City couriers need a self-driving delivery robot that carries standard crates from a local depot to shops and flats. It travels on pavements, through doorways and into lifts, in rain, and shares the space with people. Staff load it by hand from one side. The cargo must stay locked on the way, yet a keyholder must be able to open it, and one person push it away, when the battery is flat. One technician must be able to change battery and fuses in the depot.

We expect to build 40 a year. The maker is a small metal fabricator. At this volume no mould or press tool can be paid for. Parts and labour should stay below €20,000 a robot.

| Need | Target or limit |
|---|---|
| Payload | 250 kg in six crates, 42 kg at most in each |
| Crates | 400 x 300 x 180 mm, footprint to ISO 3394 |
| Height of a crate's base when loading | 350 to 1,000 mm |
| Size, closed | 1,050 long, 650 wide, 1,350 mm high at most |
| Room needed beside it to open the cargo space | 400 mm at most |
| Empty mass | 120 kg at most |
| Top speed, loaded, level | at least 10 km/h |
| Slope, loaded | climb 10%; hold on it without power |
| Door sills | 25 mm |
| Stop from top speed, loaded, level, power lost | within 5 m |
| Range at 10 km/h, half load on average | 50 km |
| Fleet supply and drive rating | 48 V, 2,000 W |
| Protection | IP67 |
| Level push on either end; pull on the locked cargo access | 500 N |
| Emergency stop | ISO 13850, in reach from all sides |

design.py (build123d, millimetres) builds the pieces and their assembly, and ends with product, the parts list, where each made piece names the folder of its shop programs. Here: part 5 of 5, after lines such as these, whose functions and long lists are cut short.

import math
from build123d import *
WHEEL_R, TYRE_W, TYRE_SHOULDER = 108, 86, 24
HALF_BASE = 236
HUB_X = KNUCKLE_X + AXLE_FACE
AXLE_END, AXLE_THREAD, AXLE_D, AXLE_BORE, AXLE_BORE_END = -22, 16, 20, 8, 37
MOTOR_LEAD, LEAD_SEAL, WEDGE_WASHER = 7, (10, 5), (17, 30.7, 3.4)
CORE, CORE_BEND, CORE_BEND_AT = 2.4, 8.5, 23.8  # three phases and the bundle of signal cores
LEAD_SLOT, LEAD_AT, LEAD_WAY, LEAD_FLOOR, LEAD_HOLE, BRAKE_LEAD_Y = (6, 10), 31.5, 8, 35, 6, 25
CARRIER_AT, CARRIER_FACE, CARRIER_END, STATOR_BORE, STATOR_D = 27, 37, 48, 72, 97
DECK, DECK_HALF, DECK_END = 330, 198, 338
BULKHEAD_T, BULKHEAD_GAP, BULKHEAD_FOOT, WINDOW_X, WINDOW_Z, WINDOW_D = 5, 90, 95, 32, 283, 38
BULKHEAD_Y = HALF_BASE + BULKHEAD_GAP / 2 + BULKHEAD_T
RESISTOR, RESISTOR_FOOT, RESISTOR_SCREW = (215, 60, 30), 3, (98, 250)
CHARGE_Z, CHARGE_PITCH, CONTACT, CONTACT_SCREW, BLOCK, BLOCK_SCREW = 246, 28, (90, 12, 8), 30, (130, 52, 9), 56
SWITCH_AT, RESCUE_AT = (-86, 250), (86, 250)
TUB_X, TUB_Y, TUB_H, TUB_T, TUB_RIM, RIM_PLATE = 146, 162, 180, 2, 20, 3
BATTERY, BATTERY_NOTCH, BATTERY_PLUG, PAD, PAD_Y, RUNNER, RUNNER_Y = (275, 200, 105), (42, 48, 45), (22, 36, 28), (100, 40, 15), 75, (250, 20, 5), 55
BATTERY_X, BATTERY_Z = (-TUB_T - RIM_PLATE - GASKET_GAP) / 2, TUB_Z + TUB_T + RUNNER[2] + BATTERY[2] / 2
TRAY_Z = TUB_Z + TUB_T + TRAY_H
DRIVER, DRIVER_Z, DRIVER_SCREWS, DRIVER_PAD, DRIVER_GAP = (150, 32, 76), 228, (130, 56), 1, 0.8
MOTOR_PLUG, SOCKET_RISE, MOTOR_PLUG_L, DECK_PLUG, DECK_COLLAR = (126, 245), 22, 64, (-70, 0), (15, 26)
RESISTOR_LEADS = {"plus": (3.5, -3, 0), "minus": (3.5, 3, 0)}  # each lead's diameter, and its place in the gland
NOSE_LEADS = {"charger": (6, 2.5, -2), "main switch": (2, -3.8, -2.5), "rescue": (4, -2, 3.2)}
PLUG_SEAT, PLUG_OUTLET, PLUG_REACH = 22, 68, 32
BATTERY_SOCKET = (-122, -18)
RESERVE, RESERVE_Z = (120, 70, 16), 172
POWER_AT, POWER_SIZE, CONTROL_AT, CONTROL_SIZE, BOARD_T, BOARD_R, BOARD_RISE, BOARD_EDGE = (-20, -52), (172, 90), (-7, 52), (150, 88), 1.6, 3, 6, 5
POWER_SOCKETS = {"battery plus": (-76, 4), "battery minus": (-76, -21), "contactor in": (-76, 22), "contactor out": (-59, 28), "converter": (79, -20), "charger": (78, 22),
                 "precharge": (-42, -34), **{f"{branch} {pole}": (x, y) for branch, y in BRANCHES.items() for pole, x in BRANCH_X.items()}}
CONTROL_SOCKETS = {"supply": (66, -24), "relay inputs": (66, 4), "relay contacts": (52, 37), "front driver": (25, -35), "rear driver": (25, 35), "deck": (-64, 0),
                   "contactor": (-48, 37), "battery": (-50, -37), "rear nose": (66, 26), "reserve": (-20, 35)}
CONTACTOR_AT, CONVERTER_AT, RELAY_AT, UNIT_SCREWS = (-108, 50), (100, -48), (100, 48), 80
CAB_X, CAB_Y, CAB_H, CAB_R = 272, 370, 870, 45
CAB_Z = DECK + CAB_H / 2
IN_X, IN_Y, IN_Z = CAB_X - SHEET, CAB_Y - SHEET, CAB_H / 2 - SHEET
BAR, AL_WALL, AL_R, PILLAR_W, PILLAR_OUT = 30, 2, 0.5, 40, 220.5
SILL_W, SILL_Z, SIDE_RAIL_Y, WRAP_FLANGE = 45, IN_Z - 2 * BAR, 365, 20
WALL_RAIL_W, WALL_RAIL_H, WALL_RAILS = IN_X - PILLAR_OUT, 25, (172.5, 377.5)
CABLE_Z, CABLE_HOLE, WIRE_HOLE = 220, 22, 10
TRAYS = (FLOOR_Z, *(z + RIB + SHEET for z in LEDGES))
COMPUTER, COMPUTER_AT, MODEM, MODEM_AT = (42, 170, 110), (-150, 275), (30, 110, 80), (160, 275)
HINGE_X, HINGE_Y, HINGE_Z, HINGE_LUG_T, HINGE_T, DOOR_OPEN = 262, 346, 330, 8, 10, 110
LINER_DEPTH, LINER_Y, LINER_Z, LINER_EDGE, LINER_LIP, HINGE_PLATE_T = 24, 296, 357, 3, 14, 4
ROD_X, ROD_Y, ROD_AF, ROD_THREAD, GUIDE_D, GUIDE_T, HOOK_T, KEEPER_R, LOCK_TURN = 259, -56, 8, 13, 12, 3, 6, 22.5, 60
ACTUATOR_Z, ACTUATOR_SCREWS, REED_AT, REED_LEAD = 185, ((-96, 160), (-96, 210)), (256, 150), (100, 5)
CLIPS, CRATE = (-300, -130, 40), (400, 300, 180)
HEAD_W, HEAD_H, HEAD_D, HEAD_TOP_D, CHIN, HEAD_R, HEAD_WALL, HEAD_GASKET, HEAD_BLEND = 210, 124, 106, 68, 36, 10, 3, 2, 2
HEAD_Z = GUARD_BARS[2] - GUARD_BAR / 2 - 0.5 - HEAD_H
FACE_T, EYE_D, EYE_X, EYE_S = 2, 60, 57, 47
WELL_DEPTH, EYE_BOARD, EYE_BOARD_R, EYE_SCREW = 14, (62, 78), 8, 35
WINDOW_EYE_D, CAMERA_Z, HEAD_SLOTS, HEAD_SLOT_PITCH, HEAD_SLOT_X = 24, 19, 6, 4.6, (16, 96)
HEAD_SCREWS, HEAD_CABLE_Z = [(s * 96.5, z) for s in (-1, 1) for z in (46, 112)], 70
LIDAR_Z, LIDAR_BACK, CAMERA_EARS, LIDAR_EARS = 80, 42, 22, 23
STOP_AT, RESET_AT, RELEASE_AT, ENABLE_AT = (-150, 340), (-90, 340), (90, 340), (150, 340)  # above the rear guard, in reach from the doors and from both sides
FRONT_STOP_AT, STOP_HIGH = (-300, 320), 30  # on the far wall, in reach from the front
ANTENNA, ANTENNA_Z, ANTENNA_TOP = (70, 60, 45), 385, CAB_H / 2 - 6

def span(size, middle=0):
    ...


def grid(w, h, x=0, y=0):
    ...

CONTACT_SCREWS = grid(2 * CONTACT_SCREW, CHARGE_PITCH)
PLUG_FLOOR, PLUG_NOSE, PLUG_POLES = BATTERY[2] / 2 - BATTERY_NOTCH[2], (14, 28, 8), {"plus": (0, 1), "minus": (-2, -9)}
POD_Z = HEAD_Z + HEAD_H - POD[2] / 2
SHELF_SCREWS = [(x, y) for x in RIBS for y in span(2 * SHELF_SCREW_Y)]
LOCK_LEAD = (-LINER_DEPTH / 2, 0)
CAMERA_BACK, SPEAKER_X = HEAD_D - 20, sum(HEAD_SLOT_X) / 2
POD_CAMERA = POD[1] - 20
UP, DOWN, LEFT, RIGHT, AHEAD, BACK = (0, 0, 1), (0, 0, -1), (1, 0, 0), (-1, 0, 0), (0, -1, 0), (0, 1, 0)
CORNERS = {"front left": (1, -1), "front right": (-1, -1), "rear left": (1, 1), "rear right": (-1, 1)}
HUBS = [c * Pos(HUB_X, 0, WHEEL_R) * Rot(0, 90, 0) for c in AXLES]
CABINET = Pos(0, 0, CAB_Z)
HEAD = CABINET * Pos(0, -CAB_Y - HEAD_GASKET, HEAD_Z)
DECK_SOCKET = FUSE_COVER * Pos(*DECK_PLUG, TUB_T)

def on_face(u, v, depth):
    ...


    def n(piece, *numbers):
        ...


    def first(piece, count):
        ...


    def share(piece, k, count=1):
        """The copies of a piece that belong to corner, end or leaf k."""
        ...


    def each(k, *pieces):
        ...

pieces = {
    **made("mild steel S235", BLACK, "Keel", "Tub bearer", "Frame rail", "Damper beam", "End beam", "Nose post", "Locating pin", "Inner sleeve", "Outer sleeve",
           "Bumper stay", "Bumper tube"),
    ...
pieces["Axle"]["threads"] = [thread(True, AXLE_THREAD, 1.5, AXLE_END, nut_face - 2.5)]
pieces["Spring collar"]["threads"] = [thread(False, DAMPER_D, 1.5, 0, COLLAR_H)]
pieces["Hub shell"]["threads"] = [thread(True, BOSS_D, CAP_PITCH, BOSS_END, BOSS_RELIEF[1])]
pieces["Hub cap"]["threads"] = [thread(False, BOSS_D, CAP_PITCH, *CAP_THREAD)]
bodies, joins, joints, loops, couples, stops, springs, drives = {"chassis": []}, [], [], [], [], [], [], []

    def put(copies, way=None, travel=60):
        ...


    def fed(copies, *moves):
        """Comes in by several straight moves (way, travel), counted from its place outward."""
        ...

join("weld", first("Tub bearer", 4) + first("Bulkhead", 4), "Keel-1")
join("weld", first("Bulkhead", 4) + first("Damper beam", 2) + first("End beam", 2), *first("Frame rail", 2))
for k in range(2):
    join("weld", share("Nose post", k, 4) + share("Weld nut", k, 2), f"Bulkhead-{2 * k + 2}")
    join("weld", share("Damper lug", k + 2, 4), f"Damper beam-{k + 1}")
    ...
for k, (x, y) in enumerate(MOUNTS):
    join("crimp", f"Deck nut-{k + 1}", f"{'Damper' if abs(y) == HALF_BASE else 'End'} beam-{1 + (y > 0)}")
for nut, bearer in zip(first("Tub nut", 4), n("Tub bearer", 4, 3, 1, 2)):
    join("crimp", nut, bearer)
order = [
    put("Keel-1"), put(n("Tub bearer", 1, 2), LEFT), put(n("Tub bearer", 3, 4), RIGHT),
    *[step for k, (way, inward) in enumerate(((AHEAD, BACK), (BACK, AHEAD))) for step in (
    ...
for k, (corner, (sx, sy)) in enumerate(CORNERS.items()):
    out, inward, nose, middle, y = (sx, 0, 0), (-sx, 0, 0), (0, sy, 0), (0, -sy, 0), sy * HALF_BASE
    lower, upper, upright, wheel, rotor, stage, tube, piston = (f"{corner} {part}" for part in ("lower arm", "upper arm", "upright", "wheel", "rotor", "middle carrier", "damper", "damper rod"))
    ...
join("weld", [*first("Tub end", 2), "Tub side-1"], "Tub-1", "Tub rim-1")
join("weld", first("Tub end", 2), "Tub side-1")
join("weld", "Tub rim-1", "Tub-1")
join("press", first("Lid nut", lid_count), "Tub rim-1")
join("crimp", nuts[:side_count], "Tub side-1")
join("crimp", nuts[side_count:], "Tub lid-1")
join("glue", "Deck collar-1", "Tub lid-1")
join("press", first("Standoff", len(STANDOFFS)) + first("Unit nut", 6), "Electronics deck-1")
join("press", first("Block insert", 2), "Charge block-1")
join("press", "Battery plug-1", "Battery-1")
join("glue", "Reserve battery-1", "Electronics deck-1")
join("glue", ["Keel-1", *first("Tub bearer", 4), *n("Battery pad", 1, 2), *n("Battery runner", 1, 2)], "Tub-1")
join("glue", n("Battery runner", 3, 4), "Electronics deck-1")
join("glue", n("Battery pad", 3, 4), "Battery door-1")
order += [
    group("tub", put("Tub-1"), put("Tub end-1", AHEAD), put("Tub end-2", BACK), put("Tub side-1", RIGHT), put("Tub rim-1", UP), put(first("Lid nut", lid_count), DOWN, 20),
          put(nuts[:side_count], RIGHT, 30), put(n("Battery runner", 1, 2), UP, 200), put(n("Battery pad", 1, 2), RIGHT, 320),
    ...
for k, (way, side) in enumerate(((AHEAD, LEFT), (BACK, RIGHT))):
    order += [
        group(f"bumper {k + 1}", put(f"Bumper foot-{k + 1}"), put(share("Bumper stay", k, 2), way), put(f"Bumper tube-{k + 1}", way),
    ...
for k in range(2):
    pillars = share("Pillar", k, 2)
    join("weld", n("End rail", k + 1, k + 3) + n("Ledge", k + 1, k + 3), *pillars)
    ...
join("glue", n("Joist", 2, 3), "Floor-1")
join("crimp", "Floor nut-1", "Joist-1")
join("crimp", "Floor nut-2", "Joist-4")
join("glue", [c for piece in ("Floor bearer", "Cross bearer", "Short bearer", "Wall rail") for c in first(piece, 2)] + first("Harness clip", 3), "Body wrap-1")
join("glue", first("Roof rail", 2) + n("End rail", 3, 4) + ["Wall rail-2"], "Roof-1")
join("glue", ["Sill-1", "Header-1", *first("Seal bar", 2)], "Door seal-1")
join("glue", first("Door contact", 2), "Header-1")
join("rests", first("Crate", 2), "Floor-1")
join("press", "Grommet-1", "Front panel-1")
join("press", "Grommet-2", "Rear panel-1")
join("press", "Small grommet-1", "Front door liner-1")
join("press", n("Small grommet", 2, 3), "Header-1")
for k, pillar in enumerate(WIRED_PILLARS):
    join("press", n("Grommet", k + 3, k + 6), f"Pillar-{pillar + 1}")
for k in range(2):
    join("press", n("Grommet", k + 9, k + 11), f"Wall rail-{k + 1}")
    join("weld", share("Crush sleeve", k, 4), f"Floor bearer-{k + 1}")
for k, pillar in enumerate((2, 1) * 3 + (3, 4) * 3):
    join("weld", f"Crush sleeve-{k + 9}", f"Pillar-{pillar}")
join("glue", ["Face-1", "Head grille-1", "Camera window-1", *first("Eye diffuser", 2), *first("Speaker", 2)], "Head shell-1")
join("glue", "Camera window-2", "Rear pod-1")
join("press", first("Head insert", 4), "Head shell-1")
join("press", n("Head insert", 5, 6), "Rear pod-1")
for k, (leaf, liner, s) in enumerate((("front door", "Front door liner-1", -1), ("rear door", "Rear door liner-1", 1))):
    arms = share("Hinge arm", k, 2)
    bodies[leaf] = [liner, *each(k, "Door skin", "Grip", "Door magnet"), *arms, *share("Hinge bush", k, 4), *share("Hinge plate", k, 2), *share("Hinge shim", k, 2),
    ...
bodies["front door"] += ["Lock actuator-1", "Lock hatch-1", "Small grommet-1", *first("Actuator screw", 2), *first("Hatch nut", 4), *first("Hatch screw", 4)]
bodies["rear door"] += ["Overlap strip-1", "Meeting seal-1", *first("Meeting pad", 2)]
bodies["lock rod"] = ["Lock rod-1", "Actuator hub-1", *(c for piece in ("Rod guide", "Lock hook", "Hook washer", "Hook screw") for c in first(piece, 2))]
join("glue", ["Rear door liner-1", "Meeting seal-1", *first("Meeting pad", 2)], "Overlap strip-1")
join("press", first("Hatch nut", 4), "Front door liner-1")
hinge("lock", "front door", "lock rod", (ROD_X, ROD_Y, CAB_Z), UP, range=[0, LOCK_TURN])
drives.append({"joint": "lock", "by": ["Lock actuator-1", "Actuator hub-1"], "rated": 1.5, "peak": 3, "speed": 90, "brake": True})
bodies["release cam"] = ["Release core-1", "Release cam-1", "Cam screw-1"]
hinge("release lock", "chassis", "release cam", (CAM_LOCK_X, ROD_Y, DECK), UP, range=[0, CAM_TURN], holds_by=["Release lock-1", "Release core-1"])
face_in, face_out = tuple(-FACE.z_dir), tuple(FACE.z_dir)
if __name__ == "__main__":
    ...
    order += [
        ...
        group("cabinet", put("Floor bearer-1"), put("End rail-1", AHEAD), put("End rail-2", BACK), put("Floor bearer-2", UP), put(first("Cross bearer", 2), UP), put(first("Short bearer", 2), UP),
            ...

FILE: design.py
              *[put(share(piece, k, 2), way) for k, way in enumerate((AHEAD, BACK)) for piece in ("Seal post", "Post tie", "Hinge lug")],
              put(first("Ledge nut", 2 * len(SHELF_SCREWS)), DOWN, 30), fed(first("Panel nut", 4), (LEFT, 30), (DOWN, 20), (LEFT, 500)), put(first("Sleeve plug", 2), UP, 30), put(first("Floor nut", 2), UP, 30),
              put(n("Grommet", 3, 4, 5), RIGHT, 10), put(n("Grommet", 6, 7, 8), LEFT, 10), put(n("Grommet", 9, 10), DOWN, 10), put(n("Grommet", 11, 12), UP, 10),
              put(n("Small grommet", 2, 3), RIGHT, 10), put(first("Door contact", 2), DOWN, 30),
              *[step for k in range(2) for step in (put(f"@shelf {k + 1}", RIGHT, 520), put(share("Shelf screw", k, len(SHELF_SCREWS)), UP, 40))],
              fed("@computer", (LEFT, 100), (UP, 300)), fed(first("Panel screw", 4), (LEFT, 30), (DOWN, 20), (LEFT, 500)),
              *[put(f"@swan neck {j + 1}", (AHEAD, BACK)[j // 2], 140) for j in range(4)],
              *[put(n(piece, j, j + 2), way, 40) for piece in ("Hinge washer", "Hinge spring", "Hinge pin") for j, way in ((1, UP), (2, DOWN))],
              put("Door seal-1", LEFT), put("Door jamb-1", AHEAD), put("Door jamb-2", BACK),
              put(["Front panel-1", *n("Edge strip", 1, 2)], AHEAD), put(["Rear panel-1", *n("Edge strip", 3, 4)], BACK), put("Grommet-1", BACK, 20), put("Grommet-2", AHEAD, 20),
              put("Head gasket-1", AHEAD), put("@head", AHEAD), fed(first("Head screw", 4), (BACK, 90), (LEFT, 500)), put("Pod gasket-1", BACK), put("@pod", BACK), fed(n("Head screw", 5, 6), (AHEAD, 90), (LEFT, 500)),
              put(["Stop button-1", "Reset button-1", "Brake release-1", "Release key switch-1", "Antenna-1"], BACK),
              fed(["Stop button nut-1", *n("Switch nut", 3, 4, 5), "Plug nut-1"], (AHEAD, 140), (DOWN, 60), (LEFT, 500)),
              *[step for k, (way, inward) in enumerate(((AHEAD, BACK), (BACK, AHEAD))) for step in (
                  put(f"@guard {k + 1}", way, 120), *[fed(share(piece, k, 6)[part], (inward, 90), leave) for piece in ("Guard washer", "Guard screw")
                                                      for part, leave in ((slice(2), (DOWN, 60)), (slice(2, 6), (LEFT, 500)))])],
              fed("@wrap", (DOWN, 50), (RIGHT, 600))),
        put("@cabinet", UP), put(first("Mount washer", 8), UP, 50), fed(first("Mount screw", 8), (UP, 140), (LEFT, 500)), fed("Deck plug-1", (UP, 100), (LEFT, 500)),
        fed("@floor", (UP, 60), (LEFT, 520)), fed(first("Floor screw", 2), (UP, 40), (LEFT, 520)),
        fed(first("Crate", 2), (UP, 30), (LEFT, 520)), fed(n("Crate", 3, 4, 5, 6), (UP, 9), (LEFT, 520)),  # in use they go in last, through the open doors
        # The trays are hung and the keepers set while the roof is still off; the door skins are bonded on last, set to even gaps.
        put(first("Hinge shim", 4), LEFT), put("@rear leaf", LEFT), put("@front leaf", LEFT),
        *[fed(n("Hinge screw", *numbers), (RIGHT, 16.5), (way, 45), (LEFT, 9), (UP, rise), (RIGHT, 100), (UP, 200))
          for way, rise, numbers in ((BACK, 670, (1, 2)), (BACK, 10, (3, 4)), (AHEAD, 670, (5, 6)), (AHEAD, 10, (7, 8)))],
        fed("Keeper-1", (UP, 690), (RIGHT, 100), (UP, 200)), fed("Keeper-2", (DOWN, 30), (RIGHT, 100), (UP, 200)),
        put("Roof-1", UP, 80), put(first("Door skin", 2), LEFT),
    ]

    # Supply rails
    #   48 V, 60 A fuse: battery > battery plug > power board (10 mm2, ring lugs). Through the contactor to the bus, and from it through two 40 A fuses
    #       to the drivers (6 mm2, limited to 27 A each) and through a 30 A fuse and the brake chopper to the braking resistor (4 mm2);
    #       through a 7.5 A fuse to the converter; through a 7.5 A fuse and two diodes from the charge contacts. The main switch wakes the battery's board.
    #   24 V, 8 A: converter > controller board > safety relay, through a 3 A fuse its contacts and the brakes (4 x 0.35 A), and through a 5 A fuse
    #       and the deck connector computer, modem, lidar, eyes and lock. With the battery flat, the rescue socket feeds this rail, through a 5 A fuse and a diode.
    #   Reserve, 25.6 V: charged from the 24 V rail; through a 3 A fuse and a diode on the controller board it feeds key switch and brake release, and nothing else.
    #   5 V, 1 A and 3.3 V: made on the controller board. Hall sensors and encoders take 5 V from their driver, the cameras from the computer.
    # Each motor lead (3 x 2.5 mm2 in PTFE, 20 A, 70 A for seconds, and 12 signal cores) carries the phases, Hall sensors, encoder and brake of one wheel:
    #   the front driver has both front wheels, the rear driver both rear ones. CAN, quick stop, both torque-off channels and the brake outputs come from the controller board.
    # Emergency stop (category 1), the only one that latches: both stop buttons in series, in two channels > safety relay. At once it opens the precharge and
    #   the drivers' quick-stop inputs, and they run down their ramp. After 2.5 s two more contacts open, each of which alone takes away torque enable,
    #   contactor and brake current. The reset button closes it again, and only if the contactor's mirror contact shows that it has opened.
    # Protective stop, which clears itself: on a knock, an open door or something close before the lidar, the controller ramps down, sets the brakes,
    #   and drives on when the cause is gone or the remote operator says so. The relay has no part in it. Should the controller hang, the drivers miss it
    #   on CAN and ramp down, and its watchdog restarts it with the brakes set. It closes the contactor once the bus is charged.
    # Braking energy goes to the battery, which tells the controller on CAN what it can take. When it is full or cold, the chopper burns up to 1.8 kW in a stop,
    #   and the controller goes downhill at 4 km/h, which gives 250 W.
    # With the key switch on, the brake release feeds the four coils while it is held down. Both stand 1.1 m high on the rear panel, where one pushes the robot.
    # The lock actuator has its own driver and end switches. It, the door contacts and the eyes hang on the computer's inputs and outputs,
    #   the speakers on its amplifier, and the antenna on the modem.
    def cable(d, *points, on="chassis", finish="black rubber"):
        """Points are (place, direction), or (place, direction, body)."""
        return {"d": d, "finish": finish, "through": [[p[2] if len(p) > 2 else on, list(p[0]), list(p[1])] for p in points]}

    def local(place, *points):
        return [(tuple((place * Pos(*p)).position), tuple((place * Pos(*way)).position - place.position), *body) for p, way, *body in points]

    def arch(d, a, b, high, finish="black rubber"):
        """From a up, across at the given height, and down to b."""
        way, r = (Vector(*b[:2]) - Vector(*a[:2])).normalized(), min(3.6 * d, math.dist(a[:2], b[:2]) / 2 - 1)
        return cable(d, (a, UP), ((a[0], a[1], high - r), UP), ((a[0] + way.X * r, a[1] + way.Y * r, high), way), ((b[0] - way.X * r, b[1] - way.Y * r, high), way),
                     ((b[0], b[1], high - r), DOWN), (b, DOWN), finish=finish)

    cables, pcb, orange, yellow = [], TRAY_Z + BOARD_RISE + BOARD_T, "#e06a10 rubber", "#d8b818 rubber"
    driver_edge, driver_top = TUB_Y - TUB_T - DRIVER_GAP - DRIVER[1] + 12, DRIVER_Z + DRIVER[2] / 2

    for (corner, (sx, sy)), hub in zip(CORNERS.items(), HUBS):
        upright, inward, middle, y = f"{corner} upright", (-sx, 0, 0), (0, -sy, 0), sy * HALF_BASE
        end, (plug_x, plug_z), slot = HUB_X + AXLE_END, MOTOR_PLUG, (TUB_Y + BULKHEAD_Y - BULKHEAD_GAP) / 2 - BULKHEAD_T
        plug_end, level = plug_z - PLUG_SEAT - MOTOR_PLUG_L, CORE_BEND_AT + CORE_BEND
        cables += [
            # Each lead crosses to the socket on the other side, which gives it a long run to flex in.
            cable(MOTOR_LEAD, ((sx * (HUB_X + 18), y, WHEEL_R), inward, upright), ((sx * end, y, WHEEL_R), inward, upright), ((sx * (end - 21), y - sy * 24, WHEEL_R), middle, upright),
                  ((sx * 62, sy * slot, 122), inward), ((0, sy * (slot + 5 * sx), 132), inward), ((sx * (30 - plug_x), sy * (slot - 5), 132), inward),
                  ((-sx * plug_x, sy * (TUB_Y + SOCKET_RISE), plug_end), UP)),
            cable(5, ((sx * plug_x, sy * (TUB_Y - 10), plug_z), middle), ((sx * (plug_x - 16), sy * (TUB_Y - 26), plug_z), inward), ((sx * (DRIVER[0] / 2 + 6), sy * (TUB_Y - 26), plug_z), inward)),
            *[cable(CORE, *local(hub, ((u, v, 18), UP), ((u, v, CORE_BEND_AT), UP), ((u, CORE_BEND, level - v), BACK), ((u, 18, level - v), BACK), ((u, STATOR_BORE / 2, level - v - 7.5), BACK),
                                 ((u, STATOR_BORE / 2 + 7.5 - 0.8 * v, CARRIER_AT + 0.5 - 0.8 * v), (0, 1, 0.7))), on=upright, finish=orange) for u, v in grid(CORE + 0.1, CORE + 0.1)],
            cable(1.5, *local(hub, ((0, BRAKE_LEAD_Y - 5, level), BACK), ((0, BRAKE_LEAD_Y, CARRIER_FACE), UP)), on=upright),
            cable(1, *local(hub, ((1, STATOR_BORE / 2, level - 8), LEFT), ((18, 31, level - 8), LEFT)), on=upright),
        ]
    power, control = ({name: (at[0] + x, at[1] + y, pcb) for name, (x, y) in sockets.items()} for at, sockets in ((POWER_AT, POWER_SOCKETS), (CONTROL_AT, CONTROL_SOCKETS)))
    behind_nose, relay_top, contactor_side = DECK_END - 22.5, TRAY_Z + 40, TRAY_Z + 36

    def gland(lead):
        _, x, z = NOSE_LEADS[lead]
        return [((WINDOW_X - x, y, WINDOW_Z + z), AHEAD) for y in (TUB_Y + 28, TUB_Y - 20)]

    def on_plug(x, y, z=BATTERY_PLUG[2]):
        return BATTERY_SOCKET[0] + x, BATTERY_SOCKET[1] + y, BATTERY_Z + PLUG_FLOOR + z

    for pole, terminal, side, finish in (("plus", "contactor in", -1, orange), ("minus", "contactor out", 1, "black rubber")):
        (x, y, _), (u, v, _), lug = power[terminal], power[f"resistor {pole}"], CONTACTOR_AT[0] + 6 * side
        d, seat, _ = RESISTOR_LEADS[pole]
        cables += [
            arch(6, on_plug(*PLUG_POLES[pole], -PLUG_NOSE[2]), power[f"battery {pole}"], 288, finish),
            cable(6, (power[terminal], UP), ((x, y, contactor_side - 21), UP), (((2 * x + lug) / 3, y + 21, contactor_side), (-0.35, 1, 0)), ((lug, CONTACTOR_AT[1] - 23, contactor_side), (-0.35, 1, 0)), finish=orange),
            *[arch(5, power[f"{end} {pole}"], (u, s * driver_edge, driver_top), 297, finish) for end, s in (("front", -1), ("rear", 1))],
            cable(d, ((u, v, pcb), UP), ((u, v, WINDOW_Z - 14), UP), ((u - 4, v - 14, WINDOW_Z), (-0.4, -1, 0)),
                  *[((seat - WINDOW_X, -far, WINDOW_Z + rise), AHEAD) for far, rise in ((TUB_Y - 20, 0), (TUB_Y + 28, 0), (BULKHEAD_Y + 4, 9))],
                  ((seat - WINDOW_X, -BULKHEAD_Y - 16, RESISTOR_SCREW[1] + RESISTOR[1] / 2), DOWN), finish=orange),
        ]
    cables += [
        arch(4, power["converter"], (90, -66, TRAY_Z + 30), 292),
        arch(4, (90, -25, TRAY_Z + 30), control["supply"], 292),
        arch(4, control["relay inputs"], (90, 56, relay_top), 300),
        arch(3.5, control["relay contacts"], (92, 74, relay_top), 300),
        arch(3, control["contactor"], (-104, 60, TRAY_Z + 46), 303),
        arch(3, power["precharge"], (108, 38, relay_top), 305),
        arch(3, on_plug(5, 13), control["battery"], 289),
        arch(2, control["reserve"], (control["reserve"][0], BATTERY[1] / 2 + 10, RESERVE_Z + RESERVE[1] / 2), 262),
        arch(4, control["rear driver"], (14, driver_edge, driver_top), 286),
        arch(4, control["front driver"], (24, -driver_edge, driver_top), 292),
        cable(6, (control["deck"], UP), ((*control["deck"][:2], 270), UP), ((DECK_PLUG[0], 30, 290), (0, -1, 0.1)), (tuple((DECK_SOCKET * Pos(0, 4, -10)).position), (0, -0.3, 1))),
        cable(NOSE_LEADS["charger"][0], *gland("charger"), ((34, 60, 282), AHEAD), ((54, -8, 280), (0.2, -1, 0)), ((*power["charger"][:2], 258), DOWN), (power["charger"], DOWN), finish=orange),
        *[cable(3, ((x, DECK_END - 5.5, CHARGE_Z + z), AHEAD), ((WINDOW_X + x / 6, BULKHEAD_Y, WINDOW_Z - 10), AHEAD), ((WINDOW_X - 2.5 + x / 20, TUB_Y + 28, WINDOW_Z - 2), AHEAD), finish=orange)
          for x, z in (CONTACT_SCREWS[0], CONTACT_SCREWS[3])],
        cable(NOSE_LEADS["main switch"][0], ((-SWITCH_AT[0], behind_nose, SWITCH_AT[1]), AHEAD), ((66, 300, 268), (-1, 0, 1)), ((WINDOW_X + 8, BULKHEAD_Y, WINDOW_Z + 2), AHEAD), *gland("main switch"),
              ((26, 112, 268), (-1, -0.3, 0)), ((-120, 108, 268), RIGHT), ((-137, 90, 268), AHEAD), ((-137, 20, 268), AHEAD), ((*on_plug(-5, 13)[:2], TRAY_Z), DOWN), (on_plug(-5, 13), DOWN)),
        cable(NOSE_LEADS["rescue"][0], ((-RESCUE_AT[0], behind_nose, RESCUE_AT[1]), AHEAD), ((14 - RESCUE_AT[0], behind_nose - 14, RESCUE_AT[1] + 8), (1, 0, 0.6)), ((WINDOW_X - 16, behind_nose - 14, WINDOW_Z + 6), LEFT),
              ((WINDOW_X, BULKHEAD_Y, WINDOW_Z + 6), AHEAD), *gland("rescue"), ((56, 96, 284), (0.3, -1, -0.1)), ((*control["rear nose"][:2], 266), DOWN), (control["rear nose"], DOWN)),
    ]

    wall, lane, under = -PILLAR_OUT - WALL_RAIL_W / 2, IN_Y - BAR / 2, DECK_SOCKET.position.Z + PLUG_OUTLET - CAB_Z
    near, far = span(COMPUTER[1], COMPUTER_AT[0])
    head_z = HEAD_Z + HEAD_CABLE_Z

    def riser(x, y):
        return [((DECK_PLUG[0] - PLUG_REACH, y, under + x), RIGHT), ((wall + 30, y, under + x), RIGHT), ((wall + x, y, under + 30), UP), ((wall + x, y, WALL_RAILS[0] + 16), UP)]

    def link(a, b):
        """Between the backs of two switches on the rear panel."""
        back, way = CAB_Y - 24, math.copysign(1, a[0] - b[0])
        return cable(3, *local(CABINET, ((3 * way - a[0], back, a[1]), AHEAD), ((14 * way - a[0], back - 11, a[1]), (way, 0, 0)), ((-14 * way - b[0], back - 11, b[1]), (way, 0, 0)),
                               ((-3 * way - b[0], back, b[1]), BACK)), finish=yellow)

    def to_end(s, dy, dz):
        """Round the far corner and through the pillar, toward the front (-1) or the rear."""
        return [((wall - dy, s * (lane - 24), CABLE_Z + dz), (0, s, 0)), ((-PILLAR_OUT, s * (lane + dy), CABLE_Z + dz), LEFT), ((PILLAR_W - PILLAR_OUT, s * (lane + dy), CABLE_Z + dz), LEFT)]

    door, axis = "front door", (HINGE_X, -HINGE_Y)
    cables += [
        cable(8, *local(CABINET, *riser(0, -3.5), ((wall, -45, 232), AHEAD), ((wall, far, 232), AHEAD))),
        cable(5, *local(CABINET, *riser(-2.6, 3.6), ((wall, 30, CABLE_Z - 6), BACK), *to_end(1, 0, -5), ((-40, lane - 18, 205), LEFT), ((60, lane - 26, 290), (1, -0.1, 1)), ((-STOP_AT[0] - 14, CAB_Y - 50, STOP_AT[1]), LEFT),
                        ((-STOP_AT[0], CAB_Y - 36, STOP_AT[1]), BACK)), finish=yellow),
        cable(3.5, *local(CABINET, *riser(2.6, 3.4), ((wall + 8, -8, 206), (0.4, -1, 0.4)), ((wall + 14, -40, 206), AHEAD), ((wall + 14, FRONT_STOP_AT[0] + 30, 206), AHEAD),
                          ((wall + 14, FRONT_STOP_AT[0], 236), UP), ((wall + 4, FRONT_STOP_AT[0], FRONT_STOP_AT[1] - 10), UP)), finish=yellow),
        cable(2.5, *local(CABINET, ((-STOP_AT[0], CAB_Y - 36, STOP_AT[1] + 6), AHEAD), ((-STOP_AT[0] - 10, CAB_Y - 46, STOP_AT[1] + 6), RIGHT), ((16 - RESET_AT[0], CAB_Y - 42, RESET_AT[1] + 4), RIGHT),
                          ((-RESET_AT[0], CAB_Y - 24, RESET_AT[1] + 4), BACK)), finish=yellow),
        link(RESET_AT, RELEASE_AT), link(RELEASE_AT, ENABLE_AT),
        cable(5, *local(CABINET, ((-236, far, 290), BACK), ((-236, MODEM_AT[0] - MODEM[1] / 2, 290), BACK))),
        cable(7, *local(CABINET, ((wall, near, 240), AHEAD), *to_end(-1, 0, -3), ((-60, 8 - lane, head_z + 6), (1, 0, -0.25)), ((-23, 8 - lane, head_z), LEFT), ((0, -IN_Y, head_z), AHEAD), ((0, -CAB_Y - 10, head_z), AHEAD))),
        cable(4, *local(CABINET, ((-259, far, 260), BACK), ((-259, 230, 250), BACK), *to_end(1, 3.5, 3), ((-40, lane, POD_Z), LEFT), ((-17, lane, POD_Z - 2), LEFT), ((-2, IN_Y, POD_Z - 2), BACK),
                        ((0, CAB_Y + HEAD_GASKET + POD_CAMERA, POD_Z - 6), BACK))),
        cable(3, *local(CABINET, ((-240, MODEM_AT[0] + MODEM[1] / 2, 275), BACK), *to_end(1, -3.5, 3), ((-70, lane - 8, 300), UP), ((-16, CAB_Y - 26, ANTENNA_Z), LEFT),
                        ((0, CAB_Y - 10, ANTENNA_Z), BACK))),
        cable(3.5, *local(CABINET, ((wall, near, 260), AHEAD), *to_end(-1, 0, 5), ((0, -lane, 245), LEFT), ((PILLAR_OUT - PILLAR_W, -lane, CABLE_Z), LEFT), ((HINGE_X - 22, -lane, CABLE_Z), LEFT),
                          ((*axis, CABLE_Z - 22), DOWN), ((*axis, CABLE_Z - 40), DOWN), ((*axis, LOCK_LEAD[1] + 26), DOWN, door),
                          ((HINGE_X - 14, -HINGE_Y - 8, LOCK_LEAD[1] + 4), (-0.85, -0.35, -0.4), door), ((HINGE_X - 34, 6 - HINGE_Y, LOCK_LEAD[1]), BACK, door),
                          ((HINGE_X - 20, 30 - HINGE_Y, LOCK_LEAD[1]), (0.75, 0.66, 0), door), ((IN_X + LOCK_LEAD[0], -LINER_Y, LOCK_LEAD[1]), BACK, door),
                          ((ROD_X, -160, LOCK_LEAD[1]), BACK, door), ((ROD_X, -105, 80), UP, door), ((ROD_X, -105, ACTUATOR_Z - 35), UP, door))),
    ]
    for s in (-1, 1):
        top, hole = SILL_Z + BAR / 2 + REED_LEAD[1], s * REED_LEAD[0]
        cables += [
            cable(1.6, *local(CABINET, ((REED_AT[0], s * REED_AT[1], SILL_Z + 14), UP), ((REED_AT[0], s * (REED_AT[1] - 7), top + 1), (0, -s, 0)), ((PILLAR_OUT + 6, hole, top), RIGHT),
                              ((PILLAR_OUT - 10, hole, top), RIGHT), ((wall + 8, s * 3, top + 4), RIGHT), ((wall, s * 3, top - 4), DOWN), ((wall, s * 3, 340), DOWN),
                              ((wall, -25, 310 - 4 * s), AHEAD), ((wall, far, 310 - 4 * s), AHEAD))),
            cable(3, *local(HEAD, ((2 * s, -8, HEAD_CABLE_Z + 1), AHEAD), ((s * 30, -30, HEAD_CABLE_Z), (s, -1, 0))), (tuple(on_face(s * EYE_X, EYE_S, WELL_DEPTH + BOARD_T).position), face_out)),
            cable(1.5, *local(HEAD, ((2 * s, -8, HEAD_CABLE_Z - 2), AHEAD), ((s * 30, -35, 35), (s, -1, -0.7)), ((s * SPEAKER_X, FACE_T + HEAD_WALL + 12 - HEAD_D, CAMERA_Z), AHEAD))),
        ]
    cables += [
        cable(2.5, *local(HEAD, ((0, -8, HEAD_CABLE_Z + 2), AHEAD), ((0, -LIDAR_BACK, LIDAR_Z), AHEAD))),
        cable(2.5, *local(HEAD, ((0, -8, HEAD_CABLE_Z - 2), AHEAD), ((0, -26, 45), DOWN), ((0, -50, CAMERA_Z), AHEAD), ((0, -CAMERA_BACK, CAMERA_Z), AHEAD))),
    ]

    # The load is shared by floor and shelves; with all six crates full, its centre lies in the pair on the middle tray.
    PAYLOAD_KG, LOAD_Z = 250, CAB_Z + TRAYS[1] + CRATE[2] / 2
    product = {
        "name": "Cargo delivery robot",
        "yearly": 40,
        "pieces": pieces, "bodies": bodies, "joins": joins, "joints": joints, "loops": loops, "couples": couples, "stops": stops, "springs": springs,
        "drives": drives, "cables": cables, "order": order, "bends": [each(k, "Bump buffer", "Damper body") for k in range(4)],
        "rolls": {"along": list(AHEAD), "wheels": [[f"{corner} wheel", f"Tyre-{k + 1}"] for k, corner in enumerate(CORNERS)]},
        "tools": [{"on": "Shelf-1", "at": [0, 0, LOAD_Z], "payload_kg": PAYLOAD_KG}],
        "carries": [{"on": ["Floor-1", "Shelf-1", "Shelf-2"], "newtons": round(9.81 * PAYLOAD_KG)}],
        "show": [
            {"move": {"roll": 700}, "seconds": 1.4},
            {"move": {"front left suspension": 10, "rear right suspension": 10}, "seconds": 0.4},
            {"move": {"front left suspension": 0, "rear right suspension": 0, "front right suspension": 10, "rear left suspension": 10}, "seconds": 0.4},
            {"move": {"front right suspension": 0, "rear left suspension": 0, "lock": LOCK_TURN}, "seconds": 0.4},
            {"move": {"front door": DOOR_OPEN}, "seconds": 0.8},
            {"move": {"rear door": DOOR_OPEN}, "seconds": 0.8},
            {"light": True, "seconds": 0.4},
            {"move": {"rear door": 0}, "seconds": 0.5},
            {"move": {"front door": 0}, "seconds": 0.5},
            {"move": {"lock": 0}, "seconds": 0.3},
            {"move": {"roll": 0}, "seconds": 1},
        ],
        "spec": {"size": [2 * CAB_X + STOP_HIGH, None, DECK + CAB_H], "grams": 105000, "volts": 48, "watts": 2000, "ip": 67},
    }
